# Cordless robotic pool cleaner

**Who and why**
- For owners of family in-ground pools who want the pool scrubbed and vacuumed without a hose or mains lead.
- We sell through retail chains that reopen the price every year. This is a mid-priced product: cost matters, but leaks and returns cost more.

**What it must do**
- Clean the floor, walls and waterline of pools up to 150 m² and 3 m deep.
- Pump 11.5 m³/h and keep back dirt from 180 microns up, with room for 3 litres.
- Run 2 hours on a charge, at 21.6 V and no more than 65 W in steady running.
- Charge from our existing charger, 25.2 V and 1.5 A.

**Limits**
- Closed, it fits our carton's insert: 430 mm wide, 410 mm long, 290 mm high.
- At most 9 kg dry.
- Battery under 100 Wh, for transport rules.
- Protection IP68 at 3 m.
- Chlorinated or salt water at 10 to 35 °C, and summers in the sun.
- Lifting it out full of water puts 150 N on the grip.

**Owner**
- Empties the filter without tools.
- Replaces worn scrubbing and running parts with no more than a flat blade, without opening a sealed space.
- A child's finger must not reach a turning pump.

**Volume and making**
- 100,000 a year.
- We are an appliance maker with plastics, rubber, sheet metal, machining, casting, painting and electronics assembly, and the usual suppliers of motors, cells and standard parts.

# The design

## What the pool asks for

- **Lifting out.** The robot is budgeted at 8 kg, which is 78 N. A full basket adds 3 litres, or 29 N. The 150 N leaves 40 % for a jerk.
- **Water.** 3 m of depth is 30 kPa on every sealed wall.
- **Dry ground.** The hardest pull is skidding round on the coping. At a friction of 0.8, each track needs 78 x 0.8 / 2 = 31 N.
- **Hard set-down.** I take 5 g on the battery: 0.62 x 9.81 x 5 = 30 N.
- **Walls.** The robot must weigh almost nothing in water, and something must press it on.

## Flooded body, dry box

| Choice | Alternative | Why it loses |
|---|---|---|
| Flooded shell round one dry box | Sealed hull | 300 x 300 x 200 mm displaces 18 litres. It needs 10 kg of ballast and weighs 18 kg against 9 |
| Two tracks | Four wheels, two of them driven | Only about half the pressing force reaches driven wheels, so a wall needs twice the friction |
| Brush geared to the front wheels | Brush motor | Another gearmotor of 0.4 kg, and another sealed shaft |

Three motors, the battery and the board share the box. The pump stands in the middle, between the brush in front and the filter behind. Water enters a 180 x 28 mm slot in the floor, passes the basket and leaves through the top.

The jet does the pressing. 11.5 m³/h is 3.19 litres a second. Through about 1,800 mm² of open grille it leaves at 1.8 m/s, and 3.19 x 1.8 = 5.7 N. Suction adds an estimated 1 N.

Foam floats trim the body. The pieces add up to an estimated 7.10 kg and displace 6.96 litres, so 1.4 N remain. Holding on a wall then takes a friction of 1.4 / 6.7 = 0.21.

## Tracks, gears and motors

Each front wheel carries an internal ring of 66 teeth, module 2. A 20-tooth pinion drives it, and it drives an 18-tooth brush gear. No brush motor or chain is needed, and each brush half follows its own track.

| At each front wheel | Needed | Available |
|---|---|---|
| Track pull, 31 N x 78.5 mm | 2.4 N m | |
| Brush, estimated 0.15 N m x 66 / 18 | 0.6 N m | |
| Total | 3.0 N m | 3 rated, 6 peak |

The gearmotor gives 1 N m, times 3.3 in the gears, less losses. There is no margin at the rated torque, but skidding on dry ground lasts seconds. In water the grip is a small fraction of this.

The wheels turn at 200 degrees a second. With 493 mm of belt to a turn, that is 16 m/min. The brush turns at 122 rpm and sweeps 0.27 m, so 150 m² takes 35 minutes without overlap. Two hours allow more than three passes.

At peak torque the pinion's teeth push with 6,000 / 3.3 / 20 / cos 20° = 97 N. This acts 23.5 mm beyond the output shaft's bearing. In bending, the shaft's 7.6 mm relief sees 97 x 23.5 / 43 = 53 MPa, against about 205 for the stainless steel. Even doubled for the relief's sharp corners, it stays below that. The bearing takes 97 x 47.5 / 24 = 192 N, against a static rating near 590. The gearmotor's front bearing takes the difference, 95 N, which its maker has to confirm before release.

The belt is moulded 1.5 % short, so it grips the wheels without a tensioner. A rib round each wheel runs between its teeth and a row of lugs, and keeps it on while skidding.

## Pump and power

A 62 mm propeller of 29 mm pitch sits directly on an upright motor. At 2,730 rpm its pitch would carry 14.5 m³/h through the duct, so 11.5 allows 21 % of slip. It needs an estimated 0.092 N m with its seals, of 0.11 rated.

The motor takes 34.6 W and gives 26 W, so over 8 W become heat. It hangs on an aluminium channel whose legs lie 0.4 mm from the turret's walls, with water outside.

The charger's 25.2 V means six lithium-ion cells in series. Two in parallel give 4.6 Ah and 99 Wh. The draw is 1.6 A for the pump, 0.2 for each drive and 0.05 for the controller: 2.05 A, or 44 W.

## Keeping 3 m of water out

A 3 mm silicone cord lies in a groove 2.3 mm deep, so it is squeezed by 23 %. Depth pushes the cover onto it. Each of the three shafts passes two greased lip seals. Over the drive motors' collars there is no room for a cover screw, so a rib on the cover bridges each gap.

## Pieces, materials and processes

At 100,000 a year moulds pay for themselves, so nearly everything is moulded, with draft and even walls.

| Pieces | Material | Process and what it asks |
|---|---|---|
| Gear plates, pump duct, brush tubes and adapters | ABS | Injection moulded; the duct's bore widens upward, since its guard bars stop a core from leaving downward |
| Hood, shoulders | ABS | Moulded, then painted, which keeps the sun off |
| Chassis, apron, side plates, top panel, deck, lid, grille, wheel covers | ASA | Moulded; stands the sun unpainted; slides form the chassis's axle stubs and the grille's catches |
| Handle | ASA-PC | Moulded, cored from below |
| Motor box, cover | PC-ABS V0 | Moulded; flame-retardant round the battery |
| Wheels, discs, gears, brush support | Acetal | Moulded; slides well in water |
| Wheel and brush bushes | HDPE | Moulded |
| Seal housings, impeller | PP-GF30 | Moulded; bearing seat then bored |
| Basket, grip | PP | Moulded; the basket round die-cut polyester mesh |
| Tracks, drain flap | EPDM | Pressed and cured |
| Box gasket, intake flap | Silicone | Pressed |
| Brush mats, floor strip, cap tether | TPE | Moulded |
| Charging cap; nose dome | PA6; PC | Moulded; the cap then tapped |
| Motor plates, battery strap | Galvanised steel | Stamped; only inside the dry box |
| Pump plate | Aluminium 5052 | Stamped and bent |
| Output shafts | Stainless 316 | Turned, milled, ground |
| Floats; battery pads | Foam | Moulded; die-cut |
| Main board | FR4 | Etched and populated |

**Bought:** motors, battery pack, 688 bearings, lip seals, O-rings, power button, charging socket, infrared wall sensor, M8 and board connectors, nuts, desiccant, hinge pins and stainless screws. The screws' heads have a slot as well as the cross.

## Handle to chassis

The handle is screwed to the top panel, the panel to the hood, and the hood to two chassis posts beside the handle. If those posts take everything, each screw holds 75 N over about 77 mm² of thread: 1 MPa, where the hood's ABS shears at about 20.

## Leads

No cable crosses a turning joint. Motor and battery leads stay in the box. Those of button, charging socket and wall sensor plug into sealed M8 sockets in its cover, with loops that let the top be lifted by 150 mm.

## Assembly and service

1. Side plates, floor fittings and brush go onto the chassis.
2. The motor unit is built and closed on the bench, then lowered in. Gear plates and apron follow.
3. The top's leads are plugged in and it is lowered on; then come basket, lid and shoulders.
4. Gears, wheels, tracks, wheel covers and brush mats go on last, from outside.

The owner opens the lid and lifts the basket out. Brush mats unbutton in place. A blade in a notch frees the wheel covers, and the tracks then stretch off. It also turns the screws of wheels, pinions and brush gears.

## Check against the brief

One change called for below is not in the model yet: a brush support that comes free from below.

| Target | Verdict |
|---|---|
| 150 m² | Met on swept area; route to be tested |
| Walls and waterline | To be tested |
| 11.5 m³/h | To be tested |
| 3 litres | Met, filled to the brim: 165 cm² x 19.4 cm, less 0.2 litres for the inlet's neck, is 3.0 litres |
| 180 microns | To be tested: the mesh is right, but the lid's rim has a gap of 0.15 mm and the basket's floor seals on a bare rib |
| 2 hours | Met with a new, warm pack: 4.6 / 2.05 = 2.2 h; in water at 10 °C, and with the fine gaps of grille and guard bars, to be tested |
| 21.6 V, 65 W | Met: 44 W |
| Existing charger | Met on voltage and current: six cells in series take 25.2 V, and 1.5 A is 0.75 A a cell, where 1.15 A is usual for 2.3 Ah. Open: you have to tell us whether its plug fits the two-pin socket; if not, the socket must change |
| 430 x 410 x 290 mm | Met: 390 x 365 x 262 on fitted tracks |
| 9 kg | Met: an estimated 7.10 kg, within the 8 kg budget |
| Under 100 Wh | Met: 99 Wh |
| IP68 at 3 m | To be tested |
| Pool water, heat and sun | To be tested; chassis, apron and side plates are ASA and the handle ASA-PC. They cost more than ABS and PC-ABS, which the sun would age. Before release, the 150 N lift must be tried on a sun-aged handle |
| 150 N lift | Post screws met; handle, panel and hood to be tested |
| Filter without tools | Met |
| Worn parts | Met for tracks, brush mats, wheels, gears and wheel bushes, whose screws have a slot as well as the cross, since a cross alone would need a second tool; **missed** for the brush's middle bearings, whose support is screwed on under the hood, and for its outer bushes, whose barbs catch behind the wall. Before release, the support must come free from below with a blade: where its screws can sit so that the blade reaches them past the brush, and what holds them in the chassis, has to be worked out. Whether a blade then frees the snapped-in brush bushes has to be tried |
| Child's finger | Met: no gap toward the blades is over 5 mm, and the thinnest child's test finger is 5.6 mm |
| 100,000 a year, mid-priced | Processes suit the volume; not costed |

**Weak spots**
- The grille has gaps of 5 mm with the blades 17 mm below, and the guard bars round the pump's mouth leave 4.4 mm. Gaps of 11 or 12 mm would let a child's finger through. A push of 5 N spreads two bars by about 0.3 mm each at their free ends, and the test finger would need 0.6. The controller can tell from the pump's current that the robot is out of water, but that is no guard.
- The grille's catches have flat backs, since with sloping ones about 40 N would pull it out by hand. It comes out only once the deck is unscrewed from below, so clearing the impeller is work for the service.
- Fine gaps cost flow. The guard bars leave the water about 1,500 mm², where bars 12 mm apart would leave 2,200, and the pump's estimated torque doesn't count this. Flow, running time and the jet's push on walls have to be measured with them.
- The trim is delicate. If the robot used its whole 8 kg budget without more foam, it would weigh about 10 N in water and slide off the wall. The floats are 63 mm high to carry the ASA chassis, which is 20 g heavier than one of ABS; at 61 mm, 1.6 N would remain in water.
- The gasket over the motor collars relies on the cover's ribs, and needs a pressure test.
- The tracks are stretched on with only about 12 N, against a pull of 31 N on dry ground. Their slack side can go loose there, so the teeth must be tested against jumping. If they jump, the belt must be moulded shorter.
- One M4 set screw passes each drive's peak of 1.8 N m, and its grip is to be tested.

design.py (build123d, millimetres) builds the pieces and their assembly, and ends with product, the parts list, where each made piece names the folder of its shop programs. Its other words: bodies: what moves as one, the first standing still; joins: how the copies of a body hold; joints: a tree, each at 0 in the pose drawn; after: joints that move first; holds_by: the pair that keeps a setting, or hand, or load; stops: copies that meet at the end of a range; couples: gears, screws, belts and cables; followers: pushed along until they touch; rolls: how it runs on the floor; cables: drawn only; order: each copy with the way it comes from, and how far; show: about six seconds of the product at work; comes_out: pulls right out; along: threaded on before the wire is fixed; in_place: wound, tied or threaded where it sits; limbs: a latch, tab or flap that bends as part of its piece; yearly: how many are made in a year; spec: the ratings, loads, sizes and flows of such a product; turn: leaves its place by turning; drives: what moves each axis; tolerances: datums, sizes and fits that matter, by piece. Part 1 of 3:

FILE: design.py
"""Cordless tracked pool cleaner. The brush points to -y, the robot's left is +x, the floor is z = 0."""

from functools import cache
from itertools import accumulate
from math import acos, copysign, cos, degrees, dist, pi, radians, sin, sqrt, tan

from build123d import *


SIDES = (-1, 1)  # right, left
DRAFT, FINE_DRAFT = 1, 0.6

# Screws for plastics: 2.9 for small parts, 3.5 for housings, 4.2 for wheels and handle
PILOT = {2.9: 2.3, 3.5: 2.8, 4.2: 3.4}
CLEAR = {2.9: 3.4, 3.5: 4.0, 4.2: 4.8}
BOSS = {2.9: 6.0, 3.5: 7.0, 4.2: 8.4}

# Tracks and wheels
WHEELBASE, AXLE_Z = 185, 83
AXLE_Y = WHEELBASE / 2
TRACK_X, TRACK_WIDE, BELT = 153, 38.5, 4.4
TRACK_TEETH, WHEEL_TEETH = 63, 36  # inner teeth
TRACK_PITCH = 2 * WHEELBASE / (TRACK_TEETH - WHEEL_TEETH)  # along the middle of the belt, as fitted
WHEEL_R = WHEEL_TEETH * TRACK_PITCH / (2 * pi) - BELT / 2
TRACK_STRETCH = 2  # drawn as moulded, so far into the wheels: fitted, it is 1.5 % longer, pulls with about 12 N and lifts the robot by as much
TRACK_R = WHEEL_R + BELT - TRACK_STRETCH
RIB_HIGH = AXLE_Z - TRACK_R
DRUM_R, DRUM_IN, LAND_AT, GUIDE, GUIDE_PLAY, LUG_EVERY = 71.4, 68.4, 20, 2.6, 0.4, 3  # a rib round each wheel runs between the track's teeth and its guide lugs
BEAD, BEAD_AT, PRY = 0.6, 7.4, (8, 2)  # the covers clip behind a bead; notches in the rim take a blade
WHEEL_X, WHEEL_WIDE, WEB_AT, WEB = 153.5, 36, 14.5, 2.5
COVER_R, COVER_FLAT_R, COVER_X, BARB_ARC, TONGUE, SLIT = 74, 60, 195, 12, 9, 1.4
STUB_D, STUB_X, BUSH_D, BUSH_FLANGE, HUB_RIB_R = 24, 176, 29.6, 2.5, 20
PLATE_X, PLATE_WALL, PLATE_SLOT_PITCH = 189.7, 2.3, 10.5
PLATE_SIZE, PLATE_GAP, PLATE_LAND = (124, 147), 1.5, 2.5  # the gap to the wheels' lands, and the margin beside the sunk panel
PLATE_POSTS, PLATE_POST_X, PLATE_RIM = (62, 128), 171, 10  # heights, where post and boss meet, and the rims' depth

# Gears, module 2: a ring in each front wheel meshes with the pinion and with the brush gear
MODULE, RING_TEETH, PINION_TEETH, BRUSH_TEETH = 2, 66, 20, 18
GEAR_X, GEAR_WIDE, BACKLASH = 153.5, 12, 0.3
DRIVE_Y = -AXLE_Y + MODULE * (RING_TEETH - PINION_TEETH) / 2
BRUSH_OFF, BRUSH_DIP = MODULE * (RING_TEETH - BRUSH_TEETH) / 2, 7 * 360 / RING_TEETH
BRUSH_Y, BRUSH_Z = -AXLE_Y - BRUSH_OFF * cos(radians(BRUSH_DIP)), AXLE_Z - BRUSH_OFF * sin(radians(BRUSH_DIP))

# Brush
BRUSH_R, MAT_R, FINS, TABS = 57, 35.3, 24, 6  # on the fitted tracks the floor bends the fins' tips back by 1.7
STUD_D, STUD_HEAD, LAP, SEAM_ARC = 4, 5.4, 5.5, 45  # the mat's ends lap past each other and button onto the tube, in a thumb's width without fins
TUBE_X, TUBE_LONG, TUBE_R, TUBE_WALL, MAT_LONG = 7.5, 129, 32.5, 2.8, 127
HEX, HEX_DEEP, JOURNAL_D, PIVOT_D, MAT_STRETCH = 12, 12, 14, 12, 0.4
BRUSH_BUSH_D, BRUSH_BOSS_X, BUSH_KEY_R, TUBE_WINDOW = 20, 151, 11.7, (9, 4, 6)  # the window's width, height and place
SUPPORT_THICK, SUPPORT_SCREWS = 3, (-134, -146)

# Upper shell. Outlines are half plans (x, y) from nose to tail
SKIN, HOOD_WALL, LEDGE, HEM_Z, ARCH_R, SEAM_Y, SEAM_GAP = 2.2, 3, 1.8, 156, 86.5, 6, 0.6
WAIST = [(0, -159), (55, -158), (100, -155), (128, -149), (146, -135), (156, -108), (161.5, -55), (163, 0), (162, 55), (158.5, 105), (151, 136), (132, 154), (90, 161), (0, 163)]
CREASE = [162, 162, 162, 162.5, 164.5, 172, 183, 186.5, 180.5, 171, 162, 161, 161, 161]  # heights at which the walls start to lean in
FLANKS = {
    210: [(0, -136), (41.5, -135.5), (76, -132.5), (99.5, -127), (121.5, -116), (138.5, -96), (150, -52.5), (153.5, 0), (149, 52.5), (138, 95.5), (121, 119.5), (97.5, 130.5), (58.5, 135.5), (0, 137)],
    246: [(0, -115), (30, -114.5), (55.5, -112), (76, -108), (99.5, -98.5), (119, -82), (131, -48.5), (135, 0), (129.5, 49), (115.5, 85), (95, 105), (69, 112), (36, 114), (0, 115)],
}
TOP = [(0, -143), (45, -141.5), (83, -136), (103, -127.5), (118, -113), (127.5, -90), (132, -50), (132.5, 0), (130, 50), (125, 90), (117, 116), (103, 131), (65, 139), (0, 141)]
ISLAND = [(0, -123), (45, -121), (71, -114), (88, -100), (101, -78), (110.5, -42), (114, 0), (112, 45), (104, 85), (90, 112), (60, 124), (0, 127)]
DECK = [(0, -71), (40, -69.5), (68, -63.5), (87, -49), (97, -32), (100, -13), (97, 5), (92, 23), (77, 39), (42, 43.5), (0, 44)]
# The top is a cylinder across the robot: (y of the crest, z of the crest, radius)
CROWN, FRONT_CROWN, REAR_CROWN, DECK_CROWN = (2, 240.5, 235), (-4, 241, 238), (5, 240.7, 236), (0, 242.5, 238)
WELL_Y, WELL_X, WELL_Z, WELL_RAMP, TRAY_Z = (-114, -43), (57, 64), 186, (-32, 229), 224
OUTLET_Y, OUTLET_R, OUTLET_RING_R, OUTLET_Z = -13, 30, 36.5, 243
BUTTON_AT, BUTTON_Z, SOCKET_AT, SOCKET_Z, SOCKET_HIGH, TETHER_OFF = (-103, -61), 228.5, (63, -3), 242.7, 11.7, 22
HANDLE_Y, HANDLE_WIDE, HANDLE_TOP, HANDLE_LEAN, HANDLE_BOSS_X, SHELF_Z = -83.5, 25, 242, 0.25, 50, 217
FOOT_X, FOOT_WIDE, FOOT_SUNK = (58.6, 68), (29, 21), 1
CAP_HIGH, CAP_THREAD, CAP_PITCH, CAP_TAPPED, CAP_DEEP, SOCKET_THREAD = 13.4, 24, 1.5, 8.9, 11.2, 5.5  # the tap's lead of 2.5 pitches ends beyond the socket's thread
DOME_Y, DOME_Z, DOME_D, DOME_EAR = -154.5, 173, 17.5, (16, 15)
PANEL_END, LID_START, EAR_X, EAR_Y, TRAY_END = 4.6, 6.4, 101.2, 28, 26
# The lid's hinges lie under its skin. A tail on each meets a stop, past the lid's centre of mass
HINGE_X, HINGE_Y, HINGE_Z, HINGE_D, HINGE_WEBS, LID_OPEN = 109.5, 15, 233.5, 3, (106.1, 113), 110
EYE_R, SWEEP_R, TAIL, TAIL_TOP, TAIL_DROP, STOP_Z = 4.2, 11.7, 30, 3.2, 12, (-27.5, -19)
DISH_WIDE, DISH_Y, DISH_Z = 60, 133.6, 181
DOME_BACK, SENSOR, SENSOR_Z = -7, (11.5, 12), -3.5
CATCH_X, CATCH_Y, CATCH_Z = 122, 60, 211
PANEL_SCREWS = [(124, -14, 226), (110, -110, 197), (42, -133.5, 183)]  # x, y and the height of the seat
PANEL_RIB_WAYS = (0, -40, -85)
DECK_SCREWS = [(82, -28), (42, 18)]
SHELL_SCREW_X, HOOD_SCREWS, SHOULDER_SCREWS = 153, (-14,), (24, 60)
# Hollow posts of the chassis locate the shell and hold it down. The front pair stands beside the handle and takes its load in tension; x, y, top
HOOD_POST, TAIL_POST, POST_D, POST_WALL, POST_SOCKET = (128, -91, 195), (45, 144, 163), 13.6, 2.2, 3.5

# Chassis
WALL, SIDE_X, FLOOR_Z, CHEEK_R, RIM_X, FENDER_R, FENDER = 3, 142, 16, 77, 149, 89.5, 2.5
TUNNEL_R, BAND_Z, SLOT_WIDE = BRUSH_R + 2, 150, 23.4
ROOF_Z = BRUSH_Z + TUNNEL_R
APRON_Y, APRON_X, APRON_WALL, APRON_SCREW = -165, 148, 2.2, (136.5, 120)
APRON_END, APRON_SWEEP = 4, (120, 131.5)  # its ends sweep back to the cheeks, by so much and between these x
APRON_SEAT_Y = APRON_Y + APRON_END
APRON_LUG_Y = APRON_SEAT_Y + APRON_WALL + 6.6
INTAKE_Y, INTAKE, THROAT = 76, (180, 28), (190, 40)
STRIP_Y, STRIP_LONG, STRIP_PLUGS = 108, 240, (-100, -60, -20, 20, 60, 100)
DRAIN_Y, DRAIN_PLUGS, PLUG_D = 21, (-66, -22, 22, 66), 4
# Trim: it weighs 7.10 kg with its cables and displaces 6.96 litres, so 1.4 N rest between the axles, and its buoyancy acts 5 above its centre of mass and rights it.
# The jet presses it on with 5.7 N and the suction with 1 N, so a friction of 0.21 holds it on a wall
FLOAT_LONG, NOSE_FLOAT_LONG, FLOAT_WIDE, FLOAT_HIGH = 100, 50, 46, 63
PEG_D, PEG_OFF, NOSE_FLOAT, SIDE_FLOAT = 8, 12, (70, -126.5), (108, -6)

# Motor box
BOX_X, BOX_Y, BOX_Z, BOX_TOP, BOX_R, BOX_DRAFT, BOX_LEAN = 113.5, (-76.5, 19), 20, 126, 6, 1.5, 8
BOX_WALL, FLANGE, FLANGE_WIDE, BOX_LID, CORD, GROOVE = 4, 4, 11.5, 4, 3, (3.9, 2.3)
BOX_SCREW_X, BOX_SCREW_Y, END_SCREW, END_RIB = (-100, -50, 0, 50, 100), (BOX_Y[0] - 6.5, BOX_Y[1] + 6.5), (BOX_X + 6.5, -14), 2.7
BOX_SCREWS = [(x, y) for x in BOX_SCREW_X for y in BOX_SCREW_Y] + [(s * END_SCREW[0], END_SCREW[1]) for s in SIDES]
BOX_EARS, BOX_RIBS = [(-75, -97), (75, -97), (-118, 34), (118, 34)], (-75, -25, 25, 75)
MOTOR_X, PLATE, COLLAR_X, COLLAR_D, SPIGOT_D, HOUSING_PCD, HOUSING_FLANGE = 114, 2, 124, 50, 42, 55, 3
HOUSING_TURN, HOUSING_NIP = 15, 0.2  # the screws clear the brush tunnel; the flange stands off the collar, so that the spigot clamps the motor plate
FLANGE_X = COLLAR_X + HOUSING_NIP
MOTOR_D, MOTOR_BOSS, MOTOR_PCD, MOTOR_SHAFT, GEARBOX_LONG, CAN_LONG, ENCODER_LONG = 36, 22, 28, 16, 39.5, 50, 11
SHAFT_D, SHAFT_FLAT, PINION_FLAT, SHAFT_END, FLAT_X, HUB_D, HUB_X, SET_SCREW_X = 8, 7, 6.5, 161, 152, 16, (118, 132.5), 124.5
HUB_BORE, SHOULDER_D, SHAFT_CHAMFER = (SHAFT_D + 0.02, 12.5), 10, 0.4
RELIEF, SHAFT_LEAD, SHAFT_TAP = (0.9, 0.2), (0.6, 1.5), (7, 9)  # wide and deep; deep and long; thread and drill
PLATE_KEY, PLATE_SLOT = (2.8, 4.3, 1), 3.3  # the keyway's depth, width and corner
BEARING_X, BEARING, SEAL_X, SEALS, SEAL_WIDE, NOSE_D, NOSE_X = 133.5, (16, 5), 140.5, (16, 18), 5, 23, 151
BEARING_SEAT, BEARING_FLOAT = BEARING[0], 0.5  # H7: the outer ring of the 688 bearing slides in and has end room, since the gearbox locates the shaft
SEAT_END = BEARING_X + BEARING[1] + BEARING_FLOAT
SHAFT_SEAT, SHAFT_LAND = SHAFT_D + 0.004, SHAFT_D - 0.03  # 8 k5 under the inner ring, which passes clear over the seals' land
PUMP_D, PUMP_LONG, PUMP_BOSS, PUMP_PCD, PUMP_Z, PUMP_PLATE, PUMP_SCREW_X, PUMP_SEAL_Z = 42, 66, 17.5, 29, 168, (74, 49.6, 40), 30, 176
TOWER, TOWER_Z, DUCT_D, DUCT_Z, DUCT_EAR, DUCT_SCREW_X = (100, 56), 184, 64, (200, 237.5), 2.5, 43
IMPELLER_Z, IMPELLER_D, IMPELLER_BORE, BLADES, BLADE_PITCH, BLADE_ARC = 209, 62, 14, 4, 29, 72
GUARD_R, GUARD_STEP = 31.6, 12  # the bars' inner ends: they pass the impeller, and leave no room for a finger behind the turret
ENTRIES = {"sensor": (77, -58), "button": (77, -34), "charger": (77, -10)}  # sealed M8 sockets in the cover
ENTRY_PINS, ENTRY_THREAD, ENTRY_FACE, ENTRY_TAIL, ENTRY_GROOVE, LEAD_PLUG = {"sensor": 3, "button": 6, "charger": 4}, 10, 10, 9, 1.15, 26
PACK, PACK_Y, PAD, PAD_R, PAD_SQUEEZED = (140, 38, 57), -7.5, (100, 16, 2), 2, 1.4  # it stands behind the drive motors, and lifts straight out
PADS_Y = (PACK_Y - 8.5, PACK_Y + 8.5)
BOX_FLOOR, BOX_BOSS_Z = BOX_Z + BOX_WALL, BOX_TOP + 12
PACK_Z = BOX_FLOOR + PAD_SQUEEZED
STRAP_Y, STRAP_Z, STRAP_WIDE, STRAP_SHEET, STRAP_X, STRAP_SCREW_X, STRAP_END, STRAP_HOLE = PACK_Y, 40, 20, 1.5, 72, 83, 90, 4.5
STRAP_HIGH = PACK_Z + PACK[2] + PAD_SQUEEZED - STRAP_Z

# Main board: it hangs under the box's cover, parts downward. Holes and sockets in its own coordinates
BOARD_AT, BOARD, BOARD_R, BOARD_Z, BOARD_THICK, BOARD_HOLE = (-66, -30), (80, 70), 3, 117, 1.6, 3.2
BOARD_HOLES = [(-35, 30), (35, 30), (-35, -30), (12, -30)]
SOCKETS = {"battery": (32.3, -29), "pump": (21, -29), "left motor": (-2, -30), "right motor": (-21.5, -30), "button": (-35.5, -16), "sensor": (-35.5, -3), "charger": (35, -8)}
# JST series: pitch, header's length beyond its outer pins, width, height, and height with the plug in
SERIES = {"PH": (2, 3.9, 4.5, 6, 8), "XH": (2.5, 4.9, 5.75, 7, 9.8), "VH": (3.96, 3.9, 8.5, 9.4, 16.5)}
LEADS = {"battery": ("VH", 3), "pump": ("VH", 2), "left motor": ("XH", 6), "right motor": ("XH", 6), "button": ("PH", 6), "sensor": ("PH", 3), "charger": ("XH", 2)}

# Filter basket of 3 litres
BASKET_Y, BASKET, BASKET_Z, BASKET_WALL, BASKET_REF_Z, CHIMNEY_Z = 88, (220, 84), 23, 2, 200, 46
MESH_Z, MESH_HIGH, LONG_MESH, SHORT_MESH, SHORT_MESH_Y, MESH, MESH_R = 112, 152, 156, 44, 77, 0.3, 3
GRIP_Y, GRIP_Z, GRIP = 80, 196, (14, 12)
GUIDE_GAP, CHIMNEY_PLAY, LEAD_IN = 0.6, 1.2, 1.2  # room for the scatter of two long mouldings
RIM_DEPTH, RIM_GAP, LIP, GRIP_PLAY = SKIN + 1.4, 0.15, 3, 0.1  # the gaps round the filter are narrower than its mesh
FLAP_Y, FLAP_PLUGS, FLAP, MOUTH_Y, MOUTH, MOUTH_BAYS, MOUTH_BAR = 61, (-72, -24, 24, 72), 1.2, 79, (176, 24), 5, 2.5


def slope(angle):
    return tan(radians(angle))


def polar(r, angle):
    return r * cos(radians(angle)), r * sin(radians(angle))


def polygon(points, plane=Plane.XY):
    with BuildSketch(plane) as sketch:
        Polygon(*points, align=None)
    return sketch.sketch


def half_section(*points):
    """The (radius, z) section of a round piece."""
    return polygon(points, Plane.XZ)


def rectangle(w, h, r, z, x=0, y=0):
    with BuildSketch(Plane.XY.offset(z)) as sketch:
        with Locations((x, y)):
            RectangleRounded(w, h, r) if r > 0 else Rectangle(w, h)
    return sketch.sketch


def between(*sections, ruled=True):
    return Solid.make_loft([s.faces()[0].outer_wire() for s in sections], ruled)


def slab(x0, x1, y0, y1, z0, z1):
    return Solid.make_box(abs(x1 - x0), abs(y1 - y0), abs(z1 - z0), Plane((min(x0, x1), min(y0, y1), min(z0, z1))))


def pin(d, tip, root, x=0, y=0, draft=FINE_DRAFT):
    """A round boss or hole along z: d across at its tip, and wider toward its root."""
    plane, long = Plane((x, y, tip), (1, 0, 0), (0, 0, root - tip)), abs(root - tip)
    return Solid.make_cone(d / 2, d / 2 + long * slope(draft), long, plane) if draft else Solid.make_cylinder(d / 2, long, plane)


def pilot(size, floor, mouth, x=0, y=0):
    """The cored hole for a screw of that size, along z; it has its true size 5 from the mouth."""
    return pin(PILOT[size] - 2 * (abs(mouth - floor) - 5) * slope(FINE_DRAFT), floor, mouth, x, y)


def pad(w, h, tip, root, x=0, y=0, r=0, draft=DRAFT):
    """A rib, lug or pocket along z: w by h at its tip, and wider toward its root."""
    more = abs(root - tip) * slope(draft)
    return between(rectangle(w, h, r, tip, x, y), rectangle(w + 2 * more, h + 2 * more, r and r + more, root, x, y))


def blended(solid, r):
    """The solid with the edges of its top rounded by r, if there is one."""
    return solid.fillet(r, solid.faces().sort_by(Axis.Z)[-1].edges()) if r else solid


def hexagon(flats, tip, root, draft=FINE_DRAFT):
    """A hexagon along z: flats across at its tip, and wider toward its root."""
    sections = []
    for z in (tip, root):
        with BuildSketch(Plane.XY.offset(z)) as sketch:
            RegularPolygon(flats / 2 + abs(z - tip) * slope(draft), 6, major_radius=False)
        sections.append(sketch.sketch)
    return between(*sections)


def mirrored(points):
    return [(s * x, *rest) for x, *rest in points for s in SIDES]


def both_sides(*shapes):
    return [*shapes, *(shape.mirror(Plane.YZ) for shape in shapes)]


def outline(half, heights, inset=0, spaced_as=None):
    """The smooth closed curve through a half plan and its mirror image, each point at its own height."""
    spaced = spaced_as or half
    steps = [dist(a, b) for a, b in zip(spaced, spaced[1:])]
    run = [0, *accumulate(steps)]

    def tangents(points):
        ends = [Vector(points[1].X / steps[0], 0, 0), Vector(-points[-2].X / steps[-1], 0, 0)]
        curve = Edge.make_spline(points, ends, parameters=run, scale=False).geom_adaptor()
        return [Vector(curve.DN(u, 1)) for u in run]

    points = [Vector(x, y, z) for (x, y), z in zip(half, heights)]
    points = [p + Vector(0, 0, 1).cross(way).normalized() * inset for p, way in zip(points, tangents(points))]
    ways = tangents(points)
    spans = [(points[k], points[k] + ways[k] * (step / 3), points[k + 1] - ways[k + 1] * (step / 3), points[k + 1]) for k, step in enumerate(steps)]
    spans += [[Vector(-p.X, p.Y, p.Z) for p in reversed(span)] for span in reversed(spans)]
    return Wire([Edge.make_bezier(*span) for span in spans])


def plan(half, z, inset=0):
    return Face(outline(half, [z] * len(half), inset))


def upright(half, inset, at, draft=0, z0=140, z1=260):
    """A half plan raised into a solid: true to size at height `at`, narrowing upward by the draft."""
    if not draft:
        return Solid.extrude(plan(half, z0, inset), (0, 0, z1 - z0))
    return between(*(plan(half, z, inset + (z - at) * slope(draft)) for z in (z0, z1)))


def crown(which, depth=0):
    """All that lies under a top surface, lowered by depth."""
    y, z, r = which
    return Solid.make_cylinder(r - depth, 500, Plane((-250, y, z - r), (0, 0, -1), (1, 0, 0)))


def stadium(r0, r1, x0, x1):
    """The outline round both axles, of radius r0 at x0 and r1 at x1."""
    sections = []
    for r, x in ((r0, x0), (r1, x1)):
        with BuildSketch(Plane.YZ.offset(x)) as sketch:
            with Locations((0, AXLE_Z)):
                SlotCenterToCenter(WHEELBASE, 2 * r)
        sections.append(sketch.sketch)
    return between(*sections)


# Upper shell


@cache
def shell_body(depth=0):
    """The leaning walls of hood and shoulders, shrunk by depth, with the upright facet along their hem."""
    hem = outline(WAIST, [140] * len(WAIST), depth - 0.8)
    crease = outline(WAIST, [z - 0.2 * depth for z in CREASE], depth)
    flanks = [outline(half, [z] * len(half), 1.1 * depth, WAIST) for z, half in FLANKS.items()]
    walls = [*Shell.make_loft([hem, crease], ruled=True).faces(), *Shell.make_loft([crease, *flanks]).faces()]
    return Solid(Shell([Face(hem), *walls, Face(flanks[-1])])).fix()


def under_hem(lift=0):
    """All that lies below the shell's hem, which arches over the tracks."""
    with BuildPart() as below:
        add(slab(-250, 250, -250, 250, 100, HEM_Z + lift))
        add(stadium(ARCH_R + lift, ARCH_R + lift, -250, 250))
    return below.part


@cache
def shell():
    """Hood and shoulders before they are parted: walls, rim, and the ledge for panel and lid."""
    with BuildPart() as room:
        add(shell_body(HOOD_WALL))
        add(crown(CROWN, SKIN + 0.1 + LEDGE), mode=Mode.INTERSECT)
    with BuildPart() as rebate:
        add(upright(TOP, -0.4, 0))
        add(crown(CROWN, SKIN + 0.1), mode=Mode.SUBTRACT)
    with BuildPart() as skin:
        add(shell_body())
        add(crown(CROWN), mode=Mode.INTERSECT)
        add(room.part, mode=Mode.SUBTRACT)
        add(rebate.part, mode=Mode.SUBTRACT)
        add(upright(TOP, 5, 0, z0=175), mode=Mode.SUBTRACT)
        add(under_hem(), mode=Mode.SUBTRACT)
        add(slab(-133.2, 133.2, PANEL_END - 1, HINGE_Y + 2, 232.5, 250), mode=Mode.SUBTRACT)  # the lid's front edge swings down here
    return skin.part


def hem_boss(y):
    """A boss on the left wall, for a screw from under the chassis's fender."""
    foot = AXLE_Z + FENDER_R + FENDER
    with BuildPart() as hole:
        add(pilot(3.5, 210, foot, SHELL_SCREW_X, y))
        add(shell_body(HOOD_WALL + 0.3), mode=Mode.INTERSECT)
    with BuildPart() as boss:
        add(pin(BOSS[3.5] - 0.4, foot, 225, SHELL_SCREW_X, y))
        add(pad(14, 1.6, foot + 1, 225, SHELL_SCREW_X + 7, y, draft=FINE_DRAFT))
        add(shell_body(HOOD_WALL / 2), mode=Mode.INTERSECT)
        add(hole.part, mode=Mode.SUBTRACT)
    return boss.part


def post_boss(post, ways, skin):
    """A boss that stands in the socket of a chassis post on the left, with ribs these ways; its hole leaves this skin."""
    x, y, foot = post
    with BuildPart() as hole:
        add(pilot(3.5, foot + 32, foot, x, y))
        add(shell_body(HOOD_WALL - 0.6) & crown(CROWN, skin), mode=Mode.INTERSECT)
    with BuildPart() as boss:
        add(pin(BOSS[3.5], foot, foot + 35, x, y))
        add([Pos(x, y) * Rot(0, 0, way) * pad(24, 1.5, foot + POST_SOCKET + 1, foot + 35, 12, draft=FINE_DRAFT) for way in ways])
        add(shell_body(HOOD_WALL / 2) & crown(CROWN, SKIN + 0.3), mode=Mode.INTERSECT)
        add(hole.part, mode=Mode.SUBTRACT)
    return boss.part


def hood_cups(depth=0):
    """The cups in which the top panel's bosses stand."""
    return [pin(12.6 - 2 * depth, z - 2 + depth, 245, x, y, DRAFT) for x, y, z in mirrored(PANEL_SCREWS)]


def dome_bosses(d, drop=0):
    return [pin(d, DOME_Z + 1 - drop, 200, s * DOME_EAR[0], DOME_Y + DOME_EAR[1]) for s in SIDES]


def make_hood():
    with BuildPart() as bosses:
        add(hood_cups())
        add(dome_bosses(BOSS[2.9]))
        add(crown(CROWN, SKIN + 0.3), mode=Mode.INTERSECT)
    with BuildPart() as ribs:  # from each cup to the wall
        for (x, y, z), way in zip(PANEL_SCREWS, PANEL_RIB_WAYS):
            add([Pos(x, y) * Rot(0, 0, way + turn) * pad(30, 1.3, z - 1, 245, 20.3, draft=FINE_DRAFT) for turn in (-32, 32)])
        add(shell_body(HOOD_WALL / 2) & crown(CROWN, SKIN + 1), mode=Mode.INTERSECT)
    with BuildPart() as finger:  # holds the gear plate down
        add(pad(16, 1.6, AXLE_Z + FENDER_R + FENDER + 0.1, 215, 158, DRIVE_Y, draft=FINE_DRAFT))
        add(shell_body(HOOD_WALL / 2), mode=Mode.INTERSECT)
    with BuildPart() as hood:
        add(shell())
        add(slab(-200, 200, -200, SEAM_Y - SEAM_GAP / 2, 140, 260), mode=Mode.INTERSECT)
        add(bosses.part)
        add(both_sides(finger.part, *ribs.solids(), post_boss(HOOD_POST, (-45, 30), SKIN + LEDGE + 0.3), *(hem_boss(y) for y in HOOD_SCREWS)))
        add(hood_cups(2), mode=Mode.SUBTRACT)
        add([pin(CLEAR[3.5], z - 3, z + 1, x, y, 0) for x, y, z in mirrored(PANEL_SCREWS)], mode=Mode.SUBTRACT)
        add([pilot(2.9, 200, DOME_Z, s * DOME_EAR[0], DOME_Y + DOME_EAR[1]) & crown(CROWN, SKIN + 1.5) for s in SIDES], mode=Mode.SUBTRACT)
        add(Plane.XZ * pin(DOME_D + 0.3, -DOME_Y - 9, 170, 0, DOME_Z), mode=Mode.SUBTRACT)
    return hood.part


def finger_dish(grow=0):
    """The hollow in the tail from which the fingers lift the lid's edge."""
    return pad(DISH_WIDE + 2 * grow, 40 + 2 * grow, DISH_Z - grow, 215, 0, DISH_Y + 20, 5 + grow, 2)


def make_left_shoulder():
    with BuildPart() as keeper:  # the lid's catch snaps under it
        add(pad(2, 22, CATCH_Z, 245, CATCH_X + 1.3, CATCH_Y, draft=FINE_DRAFT))
        add(pad(6, 23, 226, 245, CATCH_X + 3.4, CATCH_Y) - crown(CROWN, SKIN + 0.1 + LEDGE - 0.2))
        add(crown(CROWN, SKIN + 0.3), mode=Mode.INTERSECT)
    with BuildPart() as shoulder:
        add([shell(), finger_dish(2) & shell_body(HOOD_WALL / 2) & crown(CROWN, SKIN + 0.3)])
        add(finger_dish(), mode=Mode.SUBTRACT)
        add(slab(SEAM_GAP / 2, 200, SEAM_Y + SEAM_GAP / 2, 200, 140, 260), mode=Mode.INTERSECT)  # the two meet at the tail
        add([keeper.part, post_boss(TAIL_POST, (90,), SKIN + 0.4), *(hem_boss(y) for y in SHOULDER_SCREWS)])
    return shoulder.part


def make_right_shoulder():
    with BuildPart() as shoulder:
        add(mirror(make_left_shoulder(), Plane.YZ, mode=Mode.PRIVATE))
    return shoulder.part


def top_body(depth, raised):
    """All that lies under the black top with its raised middle, lowered by depth."""
    with BuildPart() as island:
        add(upright(ISLAND, depth, 222, 4, 190, 250))
        add(crown(raised, depth), mode=Mode.INTERSECT)
    with BuildPart() as body:
        add(crown(CROWN, depth))
        add(slab(-180, 180, -180, 180, 160, 260), mode=Mode.INTERSECT)
        add(blended(island.part.solid(), 0 if depth else 1.5))
    return body.part


def hand_well(grow=0):
    """The room for the hand under the handle; the pump duct bulges into its back."""
    sections = []
    for z in (WELL_Z - grow, 250):
        out = grow + (z - 230) * slope(2)
        with BuildSketch(Plane.XY.offset(z)) as sketch:
            Polygon((-WELL_X[0] - out, WELL_Y[0] - out), (WELL_X[0] + out, WELL_Y[0] - out), (WELL_X[1] + out, WELL_Y[1] + out), (-WELL_X[1] - out, WELL_Y[1] + out), align=None)
            fillet(sketch.vertices(), 8 + out)
        sections.append(sketch.sketch)
    with BuildPart() as well:
        add(between(*sections))
        add(pin(2 * (OUTLET_RING_R - grow) - 0.2, 252, WELL_Z - 5, 0, OUTLET_Y), mode=Mode.SUBTRACT)
    return well.part


def panel_body(depth=0):
    """All that lies under the top panel's face, lowered by depth."""
    with BuildPart() as well:
        add(hand_well(depth))
        add([pad(30 - 2 * depth, 26 - 2 * depth, SHELF_Z - depth, WELL_Z - 5, s * (HANDLE_BOSS_X + 7.5), HANDLE_Y, 5 - depth, 2) for s in SIDES], mode=Mode.SUBTRACT)
    with BuildPart() as body:
        add(top_body(depth, FRONT_CROWN))
        add(blended(pin(35 - 2 * depth, BUTTON_Z + 2.5 - depth, 210, *BUTTON_AT, 3), 0 if depth else 1.2))
        add(pin(29.5 + 2 * depth, BUTTON_Z - depth, 250, *BUTTON_AT, 3), mode=Mode.SUBTRACT)
        add(upright(DECK, -0.8 - depth, TRAY_Z, -DRAFT, TRAY_Z - depth), mode=Mode.SUBTRACT)  # tray under the deck
        add(well.part, mode=Mode.SUBTRACT)
    return body.part


def hinge_plane(x):
    """Across the lid's axis at x: its own x points to the tail, and its y up."""
    return Plane((x, HINGE_Y, HINGE_Z), (0, 1, 0), (1, 0, 0))


def hinge_web(thick, x, foot):
    """The drafted sheet from which a plate of the left hinge is cut."""
    return pad(thick, 300, foot, 245, x, HINGE_Y, draft=FINE_DRAFT)


def hinge_cheek():
    """The panel's part of the left hinge: an eye on a neck that passes under the lid's edge, and the stop."""
    stop, (low, high), end = TAIL_DROP * sin(radians(LID_OPEN)), STOP_Z, PANEL_END - HINGE_Y
    neck = Vector(polar(EYE_R, LID_OPEN + 90))
    with BuildPart() as cheek:
        with BuildSketch(hinge_plane(HINGE_X)):
            Polygon((-57, 10), (-57, -2), (-10, low), (stop + 3.8, low), (stop + 3.8, high), (0, -2), (end, -2), (end, 10), align=None)
            Circle(SWEEP_R, mode=Mode.SUBTRACT)
            Polygon(neck, neck + Vector(polar(14, LID_OPEN + 180)), (stop + 3.8, high), polar(EYE_R, 25), align=None)
            Circle(EYE_R)
            Circle(HINGE_D / 2 + 0.2, mode=Mode.SUBTRACT)
        extrude(amount=3, both=True)
        add(hinge_web(2.5, HINGE_X, HINGE_Z + low - 1), mode=Mode.INTERSECT)
        add(hinge_plane(0) * pad(3.4, high - low - 0.3, HINGE_X + 6, HINGE_X, stop + 1.75, (low + high) / 2, draft=FINE_DRAFT))
        add([pad(HINGE_X - 100.6, 1.4, TRAY_Z - 1.5, 245, (HINGE_X + 100.6) / 2, y, draft=FINE_DRAFT) for y in (0, -24)])  # ribs to the tray's wall
        add(crown(CROWN, SKIN / 2), mode=Mode.INTERSECT)
    return cheek.part


def behind_tray():
    """All that lies behind the tray's rear edge, which leans for the mould."""
    return Solid.extrude(polygon([(TRAY_END + 1.4, 220), (250, 220), (250, 270), (TRAY_END - 2.1, 270)], Plane.YZ.offset(-250)).face(), (500, 0, 0))


def handle_feet(grow=0):
    """The plans of the handle's two tapered feet, which lie let into the top panel."""
    (x0, x1), (w0, w1) = FOOT_X, FOOT_WIDE
    corners = [(x0 - 6 * grow, -w0), (x1 - 6, -w0), (x1 + grow, -w1), (x1 + grow, w1), (x1 - 6, w0), (x0 - 6 * grow, w0)]
    foot = polygon([(x, HANDLE_Y + w / 2 + copysign(grow, w)) for x, w in corners], Plane.XY.offset(205))
    return both_sides(Solid.extrude(foot.face(), (0, 0, 40)))


def make_top_panel():
    with BuildPart() as edge:
        add(upright(TOP, 0, 0))
        add(both_sides(slab(EAR_X - 0.4, 200, PANEL_END, 200, 130, 270)), mode=Mode.SUBTRACT)
        add([behind_tray(), slab(-200, 200, TRAY_END + 2, 200, 130, 230)], mode=Mode.SUBTRACT)
    with BuildPart() as bosses:
        add([pin(BOSS[3.5], z, 245, x, y) for x, y, z in mirrored(PANEL_SCREWS)])
        add(crown(CROWN, SKIN / 2), mode=Mode.INTERSECT)
    with BuildPart() as pilots:
        add([pilot(3.5, z + 20, z, x, y) for x, y, z in mirrored(PANEL_SCREWS)])
        add(crown(CROWN, SKIN - 0.4), mode=Mode.INTERSECT)
    with BuildPart() as panel:
        add(panel_body())
        add(panel_body(SKIN), mode=Mode.SUBTRACT)
        add(edge.part, mode=Mode.INTERSECT)
        add([bosses.part, *both_sides(hinge_cheek())])
        add(pilots.part, mode=Mode.SUBTRACT)
        add([foot - crown(FRONT_CROWN, FOOT_SUNK) for foot in handle_feet(0.6)], mode=Mode.SUBTRACT)
        add(pin(19.3, 220, 235, *BUTTON_AT, 0), mode=Mode.SUBTRACT)
        add([pin(DUCT_D + 7.2, 220, 228, 0, OUTLET_Y + 1.3, 0), pin(28, 220, 228, *SOCKET_AT, 0)], mode=Mode.SUBTRACT)  # duct and socket pass the tray
        add([pin(CLEAR[3.5], 220, 228, x, y, 0) for x, y in mirrored(DECK_SCREWS)], mode=Mode.SUBTRACT)
        add([pin(CLEAR[4.2], SHELF_Z - 4, SHELF_Z + 1, s * HANDLE_BOSS_X, HANDLE_Y, 0) for s in SIDES], mode=Mode.SUBTRACT)
        add([pin(3, WELL_Z - 4, WELL_Z + 1, s * 25, -100, 0) for s in SIDES], mode=Mode.SUBTRACT)  # the well drains
    return panel.part


def deck_body(depth=0):
    foot = TRAY_Z - 5 * bool(depth)
    with BuildPart() as body:
        add(blended((upright(DECK, depth, 240, DRAFT, foot) & crown(DECK_CROWN, depth)).solid(), 0 if depth else 1.2))
        add(pad(2 * WELL_X[1] + 2 * depth, 100 + 2 * depth, 215, 250, 0, WELL_Y[1] - 50.4, 8 + depth, DRAFT), mode=Mode.SUBTRACT)
        add(between(*(rectangle(2 * (WELL_X[1] + depth + more), 100, 8 + depth, z - 0.4 * depth, 0, y - 50 + depth) for y, z, more in ((WELL_Y[1] - 1, WELL_RAMP[1] - 1, 0.1), (WELL_RAMP[0] + 4, 244, 1.5)))), mode=Mode.SUBTRACT)
        add(blended(pin(2 * (OUTLET_RING_R - depth) - 0.3, OUTLET_Z - depth, foot, 0, OUTLET_Y, DRAFT), 0 if depth else 2))
        add(pin(35 - 2 * depth, SOCKET_Z - depth, 236 - depth, *SOCKET_AT))
    return body.part


def make_outlet_deck():
    with BuildPart() as deck:
        add(deck_body())
        add(deck_body(2), mode=Mode.SUBTRACT)
        collar = half_section((0, -9), (OUTLET_R + 0.8, -9), (OUTLET_R + 1.85, -7.2), (OUTLET_R + 1.95, -1), (0, -1))  # holds the grille, and its cone finds the duct
        add(Pos(0, OUTLET_Y, OUTLET_Z) * Solid.revolve(collar.face(), 360, Axis.Z))
        add([pin(BOSS[3.5], TRAY_Z, DECK_CROWN[1] - 1.1 - y * y / (2 * DECK_CROWN[2]), x, y) for x, y in mirrored(DECK_SCREWS)])
        add(pin(2 * OUTLET_R, OUTLET_Z - 10, OUTLET_Z + 1, 0, OUTLET_Y), mode=Mode.SUBTRACT)
        add([pilot(3.5, 238, TRAY_Z, x, y) for x, y in mirrored(DECK_SCREWS)], mode=Mode.SUBTRACT)
        add(pin(16.3, 238, 245, *SOCKET_AT, 0), mode=Mode.SUBTRACT)
        add([pin(3, 239.5, 245, s * 81.5, 4, 0) for s in SIDES], mode=Mode.SUBTRACT)  # air vents
        add(slab(SOCKET_AT[0] - 2.2, SOCKET_AT[0] + 2.2, SOCKET_AT[1] + TETHER_OFF - 0.8, SOCKET_AT[1] + TETHER_OFF + 0.8, 238, 245), mode=Mode.SUBTRACT)
    return deck.part


def handle_arch(foot, shoulder, top, drop):
    """An arch across the robot that leans forward with the top."""
    sections = []
    for dy in (-HANDLE_WIDE, HANDLE_WIDE):
        with BuildSketch(Plane((0, HANDLE_Y + dy, dy * HANDLE_LEAN), (1, 0, 0), (0, -1, 0))) as sketch:
            with BuildLine():
                Polyline((-shoulder, top - drop), (-foot, 205), (foot, 205), (shoulder, top - drop))
                ThreePointArc((shoulder, top - drop), (0, top), (-shoulder, top - drop))
            make_face()
            fillet(sketch.vertices().group_by(Axis.Y)[-1], 9)
        sections.append(sketch.sketch)
    return between(*sections)


def handle_body(depth=0):
    with BuildPart() as body:
        add(handle_arch(81 - 1.3 * depth, 49 - 0.6 * depth, HANDLE_TOP - depth, 3.5))
        add(pad(200, HANDLE_WIDE - 1 - 2 * depth, 248, 200, 0, HANDLE_Y, draft=2), mode=Mode.INTERSECT)
        if not depth:
            front, *_, rear = body.faces().sort_by(Axis.Y)
            fillet([edge for face in (front, rear) for edge in face.edges().sort_by(Axis.Z)[1:]], 2.5)
    return body.part


def make_handle():
    with BuildPart() as seat:  # the panel's face, and the shelves in the well on which the legs stand
        add(crown(FRONT_CROWN, -0.03))
        add(pad(2 * WELL_X[0] + 1, 60, SHELF_Z, 250, 0, HANDLE_Y, draft=3.5), mode=Mode.SUBTRACT)
    with BuildPart() as feet:
        add(handle_feet())
        add(crown(FRONT_CROWN, -0.3) - crown(FRONT_CROWN, FOOT_SUNK - 0.03), mode=Mode.INTERSECT)
    with BuildPart() as inside:  # bosses and ribs
        add([pin(BOSS[4.2], SHELF_Z, 250, s * HANDLE_BOSS_X, HANDLE_Y) for s in SIDES])
        add([pad(1.5, 30, 236.5, 250, x, HANDLE_Y) for x in (-24, 0, 24)])
        add([pad(1.8, 30, SHELF_Z + 1, 250, s * (HANDLE_BOSS_X + 1.5), HANDLE_Y) for s in SIDES])
        add(handle_body(1.2), mode=Mode.INTERSECT)
    with BuildPart() as handle:
        add(handle_body())
        add(handle_body(3), mode=Mode.SUBTRACT)
        add(handle_arch(52, 44, HANDLE_TOP - 7, 3.5), mode=Mode.SUBTRACT)
        add(seat.part, mode=Mode.SUBTRACT)
        add([inside.part, feet.part])
        add([pilot(4.2, 234.5, SHELF_Z, s * HANDLE_BOSS_X, HANDLE_Y) for s in SIDES], mode=Mode.SUBTRACT)
    return handle.part


def basket_plan(z, depth):
    """The basket's outline at height z, shrunk by depth: square toward the nose, round toward the tail."""
    out = (z - BASKET_REF_Z) * slope(FINE_DRAFT) - depth
    with BuildSketch(Plane.XY.offset(z)) as sketch:
        with Locations((0, BASKET_Y)):
            Rectangle(BASKET[0] + 2 * out, BASKET[1] + 2 * out)
        fillet(sketch.vertices().group_by(Axis.Y)[-1], 30 + out)
        fillet(sketch.vertices().group_by(Axis.Y)[0], 8 + out)
    return sketch.sketch


def basket_body(depth=0, top=245):
    return between(basket_plan(BASKET_Z + depth, depth), basket_plan(top, depth))


def hinge_bore():
    """The hole through both webs of the lid's left hinge, into which the grooved pin is driven."""
    return hinge_plane(0) * pin(HINGE_D - 0.08, HINGE_WEBS[0] - 3, 150, draft=0)


def lid_lip():
    """The lid's plug in the basket's mouth. It tapers, to lead in and to swing clear."""
    levels = ((BASKET_WALL + 0.15, RIM_DEPTH - 0.5), (BASKET_WALL + 1.4, RIM_DEPTH + LIP))
    root, tip = ((basket_body(inset) & crown(CROWN, depth)).faces().sort_by(Axis.Z)[-1] for inset, depth in levels)
    return Solid(Shell([root, *Shell.make_loft([root.outer_wire(), tip.outer_wire()], ruled=True).faces(), tip])).fix()


def make_filter_lid():
    with BuildPart() as edge:
        add(upright(TOP, 0.6, 0))
        add(slab(-200, 200, -200, LID_START, 130, 270), mode=Mode.SUBTRACT)
        add(upright(DECK, -1.2, 0), mode=Mode.SUBTRACT)
        add(slab(-EAR_X, EAR_X, 0, EAR_Y, 130, 270), mode=Mode.SUBTRACT)  # the ears swing past the deck
    with BuildPart() as frame:  # shuts on the basket's rim, with a lip inside it
        add(basket_body(0.6))
        add(top_body(SKIN / 2, REAR_CROWN), mode=Mode.INTERSECT)
        add(crown(CROWN, RIM_DEPTH - RIM_GAP), mode=Mode.SUBTRACT)
        add(lid_lip())
        add(between(basket_plan(190, BASKET_WALL + 2.3), basket_plan(245, BASKET_WALL + 3.5)), mode=Mode.SUBTRACT)
    with BuildPart() as fittings:  # the left hinge's two webs and the left catch
        (inner, outer), front, tip = HINGE_WEBS, LID_START - HINGE_Y, TAIL * slope(LID_OPEN - 90) - TAIL_DROP
        with_tail = [(-TAIL, TAIL_TOP), (-TAIL, tip), (0, -TAIL_DROP), (35, -13), (88, -20.5), (88, 10), (front, 10), (front, TAIL_TOP)]
        short = [(-5, 10), (-5, -2), (-2, -4.5), (3, -4.5), (6, 0), (6, 10)]
        for x, profile, thick, foot in ((outer, with_tail, 2.6, 212), (inner, short, 2.4, 228)):
            add(Solid.extrude(polygon(profile, hinge_plane(x - 3)).face(), (6, 0, 0)) & hinge_web(thick, x, foot))
        add(pad(1.6, 11, CATCH_Z - 5, 245, CATCH_X - 1.3, CATCH_Y, draft=FINE_DRAFT))
        add(crown(CROWN, SKIN / 2), mode=Mode.INTERSECT)
        add(hinge_bore(), mode=Mode.SUBTRACT)
        barb = [(CATCH_X - 1, CATCH_Z - 5), (CATCH_X - 0.3, CATCH_Z - 5), (CATCH_X + 1.3, CATCH_Z - 1.5), (CATCH_X + 1.3, CATCH_Z - 1.1), (CATCH_X - 1, CATCH_Z + 1)]
        extrude(polygon(barb, Plane.XZ.offset(-CATCH_Y)), 4.5, both=True)
    with BuildPart() as lid:
        add(top_body(0, REAR_CROWN))
        add(top_body(SKIN, REAR_CROWN), mode=Mode.SUBTRACT)
        add(edge.part, mode=Mode.INTERSECT)
        add([frame.part, *both_sides(*fittings.solids())])
    return lid.part


def on_tongues(barb, r, count):
    """Barbs of this section on a skirt of radius r; the slits trim their ends."""
    arc = degrees((TONGUE + SLIT) / r)
    return [Rot(0, 0, 360 * k / count - arc / 2) * Solid.revolve(barb.face(), arc, Axis.Z) for k in range(count)]


def tongue_slits(r, end, count):
    """They free the tongues of a skirt that hangs from z = 0 to its end."""
    return [Rot(0, 0, 360 * k / count) * pad(6, SLIT, -0.2, end, r - 1, s * (TONGUE + SLIT) / 2) for k in range(count) for s in SIDES]


def make_outlet_grille():
    r = OUTLET_R - 0.2
    barb = half_section((r - 0.5, -9.05), (r + 0.65, -9.05), (r + 0.65, -9.9), (r - 0.5, -11.3))
    with BuildPart() as grille:
        revolve(half_section((r - 1.8, 1.5), (r + 1, 1.5), (r + 1.4, 1), (r + 1.4, 0), (r + 0.1, 0), (r - 0.03, -10.8), (r - 0.5, -11.5), (r - 1.6, -11.5)), Axis.Z)
        for ring in (22.9, 16.3, 9.7, 3.1):  # gaps of 5 keep a child's finger out
            revolve(half_section((ring - 1.5, 1.5), (ring + 0.1, 1.5), (ring, -6), (ring - 1.4, -6)), Axis.Z)
        with PolarLocations(15.75, 6, 90):
            add(pad(26.5, 1.3, -6, 1.5))
        add(on_tongues(barb, r, 2))  # their flat backs hold until the deck is unscrewed and they are pressed in from below
        add(tongue_slits(r, -12, 2), mode=Mode.SUBTRACT)
    return grille.part


def make_charging_cap():
    tapped = CAP_THREAD / 2
    with BuildPart() as cap:
        stud = [(r, CAP_HIGH + z) for r, z in ((2, 0), (2, 1.4), (2.6, 1.5), (2.6, 2.2), (1.6, 3.4), (0, 3.4))]
        bore = [(0, CAP_DEEP), (tapped - CAP_PITCH / 2, CAP_DEEP), (tapped - CAP_PITCH / 2, CAP_TAPPED), (tapped, CAP_TAPPED), (tapped, 0.4), (tapped + 0.4, 0)]
        revolve(half_section(*bore, (17, 0), (16.9, 2.8), (14.4, 3.6), (14.2, CAP_HIGH - 1), (13.3, CAP_HIGH), *stud), Axis.Z)
        with PolarLocations(17, 30):
            add(pad(2, 1.8, 2.7, 0, r=0.4, draft=0))
        with PolarLocations(14, 12):
            add(pad(2, 3.4, CAP_HIGH - 1.2, 2, r=0.6))
    return cap.part


def make_cap_tether():
    """From the stud on the cap's axis back, and down through a slot in the deck."""
    back, barb = TETHER_OFF, -CAP_HIGH - 4
    with BuildPart() as tether:
        extrude(polygon([(4, 0), (back - 0.6, 0.4), (back - 0.6, barb), (back - 1.3, barb - 0.1), (back - 0.5, barb - 2.6), (back + 0.5, barb - 2.6), (back + 1.3, barb - 0.1), (back + 0.6, barb), (back + 0.6, 0.8), (back - 0.4, 1.6), (4, 1.2)], Plane.YZ), 2, both=True)
        add(pin(13, 1.2, 0, draft=0))
        add(pin(4.1, 2, -1, draft=0), mode=Mode.SUBTRACT)
    return tether.part

def make_nose_dome():
    """Along z, with y up: its crown leans back with the hood."""
    ball = lambda r: Pos(0, -4.2, -8.8) * Rot(0, 90, 0) * Solid.make_sphere(r)
    with BuildPart() as dome:
        add(pin(DOME_D - 0.3, 8, DOME_BACK) & ball(13.8))
        add([pin(DOME_D - 0.1, -11, DOME_BACK), pad(2 * DOME_EAR[0] + 9, 2.4, -19, DOME_BACK, 0, -0.3, draft=FINE_DRAFT)])  # ears
        add([pin(SENSOR[0] + 0.05, SENSOR_Z, -20), pad(22, 10, -11, -20)], mode=Mode.SUBTRACT)
        add(pin(SENSOR[0] - 1.4, 8, SENSOR_Z - 1) & ball(11.8), mode=Mode.SUBTRACT)
        add([pad(CLEAR[2.9] - 0.2, 6, 1.7 - DOME_EAR[1], -20, s * DOME_EAR[0], 0) for s in SIDES], mode=Mode.SUBTRACT)
    return dome.part


# Chassis


def inner_face(z):
    """Where the side wall's inner face lies at height z."""
    return 138.2 + (z - FLOOR_Z - WALL) * slope(FINE_DRAFT)


def wedge(low, high):
    """All between x = -low and low at z = -50, and between -high and high at z = 250."""
    return Solid.extrude(polygon([(-low, -50), (low, -50), (high, 250), (-high, 250)], Plane.XZ.offset(-250)).face(), (0, -500, 0))


def between_walls(grow=0):
    """Between the side walls, as the inside of the tub sees them."""
    return wedge(inner_face(-50) + grow, inner_face(250) + grow)


def between_cheeks(grow=0):
    """Between the side walls, as the brush sees them: wider toward the floor."""
    return wedge(140.1 + grow, 140.1 + grow - 300 * slope(FINE_DRAFT))


def tub_profile(depth=0):
    """Over the brush, down behind it, along the floor and up the tail."""
    r, floor = TUNNEL_R + depth, FLOOR_Z + depth
    with BuildSketch(Plane.YZ) as sketch:
        with BuildLine():
            Polyline((BRUSH_Y + r, BRUSH_Z), (BRUSH_Y + r + 0.5, floor), (128 - 0.4 * depth, floor), (175, 75 + 1.6 * depth), (175, 250), (-200, 250), (-200, BRUSH_Z + r), (BRUSH_Y, BRUSH_Z + r))
            RadiusArc((BRUSH_Y, BRUSH_Z + r), (BRUSH_Y + r, BRUSH_Z), r)
        make_face()
        fillet(sketch.vertices().group_by(Axis.Y)[0], 6 - depth)
    return Solid.extrude(sketch.sketch.face().moved(Pos(-160, 0, 0)), (320, 0, 0))


def band(inset=-0.3):
    """The outside of the bumper band and of the tail, up to the chamfer."""
    return between(Pos(0, (10 - BAND_Z) * slope(0.8)) * plan(WAIST, 10, inset), plan(WAIST, BAND_Z, inset))


def tub_room(depth=WALL):
    with BuildPart() as room:
        add(upright(WAIST, depth + 0.1, BAND_Z, -0.7, 10, 200))
        add(tub_profile(depth), mode=Mode.INTERSECT)
    return room.part


def box_posts(depth=0):
    """Hollow posts that carry the motor box, open to the underside."""
    return [pin((11 if y < 0 else 13) - 2 * depth, BOX_TOP - 11 - depth, FLOOR_Z + 1 - 2 * bool(depth) if y > 0 else 85, x, y, DRAFT) for x, y in BOX_EARS]


def shell_posts(depth=0):
    """The left posts for hood and shoulder, open to the underside for their screws."""
    posts = ((HOOD_POST, 80), (TAIL_POST, 20))
    return [pin(POST_D - 2 * depth, top - WALL * depth / POST_WALL if depth else top + POST_SOCKET, foot, x, y, DRAFT) for (x, y, top), foot in posts]


def post_sockets():
    """Cones that lead the shell's bosses onto the left posts; the shoulder's slides in from the side."""
    r = BOSS[3.5] / 2 + 0.15
    cone = half_section((0, -WALL - 1), (CLEAR[3.5] / 2, -WALL - 1), (CLEAR[3.5] / 2, 0), (r, 0), (r + 0.05, 1.2), (r + 2, POST_SOCKET), (0, POST_SOCKET))
    x, y, top = TAIL_POST
    return [*(Pos(*post) * Solid.revolve(cone.face(), 360, Axis.Z) for post in (HOOD_POST, TAIL_POST)), pad(POST_D, 2 * r + 0.1, top, top + 5, x + POST_D / 2, y)]


def lug_pocket(grow=0):
    """Cores the apron's left screw lug out from below."""
    return pad(3 + 2 * grow, 9 + 2 * grow, APRON_SCREW[1] - 3.2 + grow, ROOF_Z - 1, APRON_SCREW[0] - 0.2, APRON_LUG_Y)


def axle_stub(y):
    """A hollow stub with a screw boss, ribs that key the wheel's disc and two lugs that key its bush."""
    with BuildPart() as stub:
        add(pin(STUB_D, STUB_X, SIDE_X - 1, y, AXLE_Z))
        add(pin(STUB_D - 5, SIDE_X, STUB_X + 1, y, AXLE_Z), mode=Mode.SUBTRACT)
        add(pin(BOSS[4.2], STUB_X, SIDE_X - 1, y, AXLE_Z))
        add([pad(w, h, STUB_X - 0.5, SIDE_X - 1, y, AXLE_Z, draft=FINE_DRAFT) for w, h in ((21, 1.4), (1.4, 21))])
        add([pad(4, 4, SIDE_X + 2, SIDE_X - 1, y, AXLE_Z + s * 17.5) for s in SIDES])
        add(pilot(4.2, SIDE_X, STUB_X, y, AXLE_Z), mode=Mode.SUBTRACT)
    return stub.part


def float_peg(foot, seat, x, y):
    """A hollow peg that stands on a wall at height foot, for a float whose underside is at seat."""
    return pin(PEG_D, seat + 20, foot - 1, x, y) - pin(PEG_D - 3.6, foot, seat + 21, x, y)


def basket_guides():
    """Ramps that lead the basket onto the intake's throat; those at its ends also brace the rear axles."""
    floor, upright_to = FLOOR_Z + WALL - 1, BASKET_Z + 11
    end, side = (size / 2 - (BASKET_REF_Z - BASKET_Z) * slope(FINE_DRAFT) + GUIDE_GAP for size in BASKET)

    def ramp(long, top):
        sections = ((floor, -0.17), (upright_to, 0), (top, long - 2))
        return between(*(rectangle(long - start + (top - z) * slope(FINE_DRAFT), 1.3 + 2 * (top - z) * slope(FINE_DRAFT), 0, z, (long + start + (top - z) * slope(FINE_DRAFT)) / 2) for z, start in sections))

    return both_sides(Pos(end, AXLE_Y) * ramp(32, 115), Pos(92, BASKET_Y - side) * Rot(0, 0, -90) * ramp(9, 52), Pos(60, BASKET_Y + side) * Rot(0, 0, 90) * ramp(30, 62))


def throat():
    """The intake's neck with its lead-in, and round it the closed rib on which the basket's floor seals."""
    floor, top, (long, wide) = FLOOR_Z + WALL - 1, BASKET_Z + 9, THROAT
    with BuildPart() as part:
        add(pad(long + 12.4, wide + 12.4, BASKET_Z, floor, 0, INTAKE_Y, 10))
        add(pad(long + 8.2, wide + 8.2, floor - 1, BASKET_Z + 1, 0, INTAKE_Y, 8), mode=Mode.SUBTRACT)
        add(pad(long, wide, top - 2.5, floor, 0, INTAKE_Y, 4))
        add(between(*(rectangle(long - 2 * less, wide - 2 * less, 4 - less, z, 0, INTAKE_Y) for less, z in ((0, top - 2.5), (LEAD_IN, top)))))
    return part.part


def apron_sweeps(depth=0):
    """What the apron's two ends give up where they sweep back to the screws, grown by depth."""
    (x0, x1), front, seat = APRON_SWEEP, APRON_Y + depth, APRON_SEAT_Y + depth
    with BuildSketch(Plane.XY.offset(85)) as sketch:
        with BuildLine():
            Polyline((x1 - 0.4 * depth, seat), (210, seat), (210, front - 9), (x0 - 0.4 * depth, front - 9), (x0 - 0.4 * depth, front))
            TangentArc((x0 - 0.4 * depth, front), (x1 - 0.4 * depth, seat), tangent=(1, 0.1))
        make_face()
    return both_sides(Solid.extrude(sketch.sketch.face(), (0, 0, 60)))


def apron_seat(depth=0):
    """The step in the left cheek on which the apron's end sits, sunk further by depth."""
    return slab(130, 160, -200, APRON_SEAT_Y + APRON_WALL + depth, ROOF_Z - 0.2 - depth, 140)
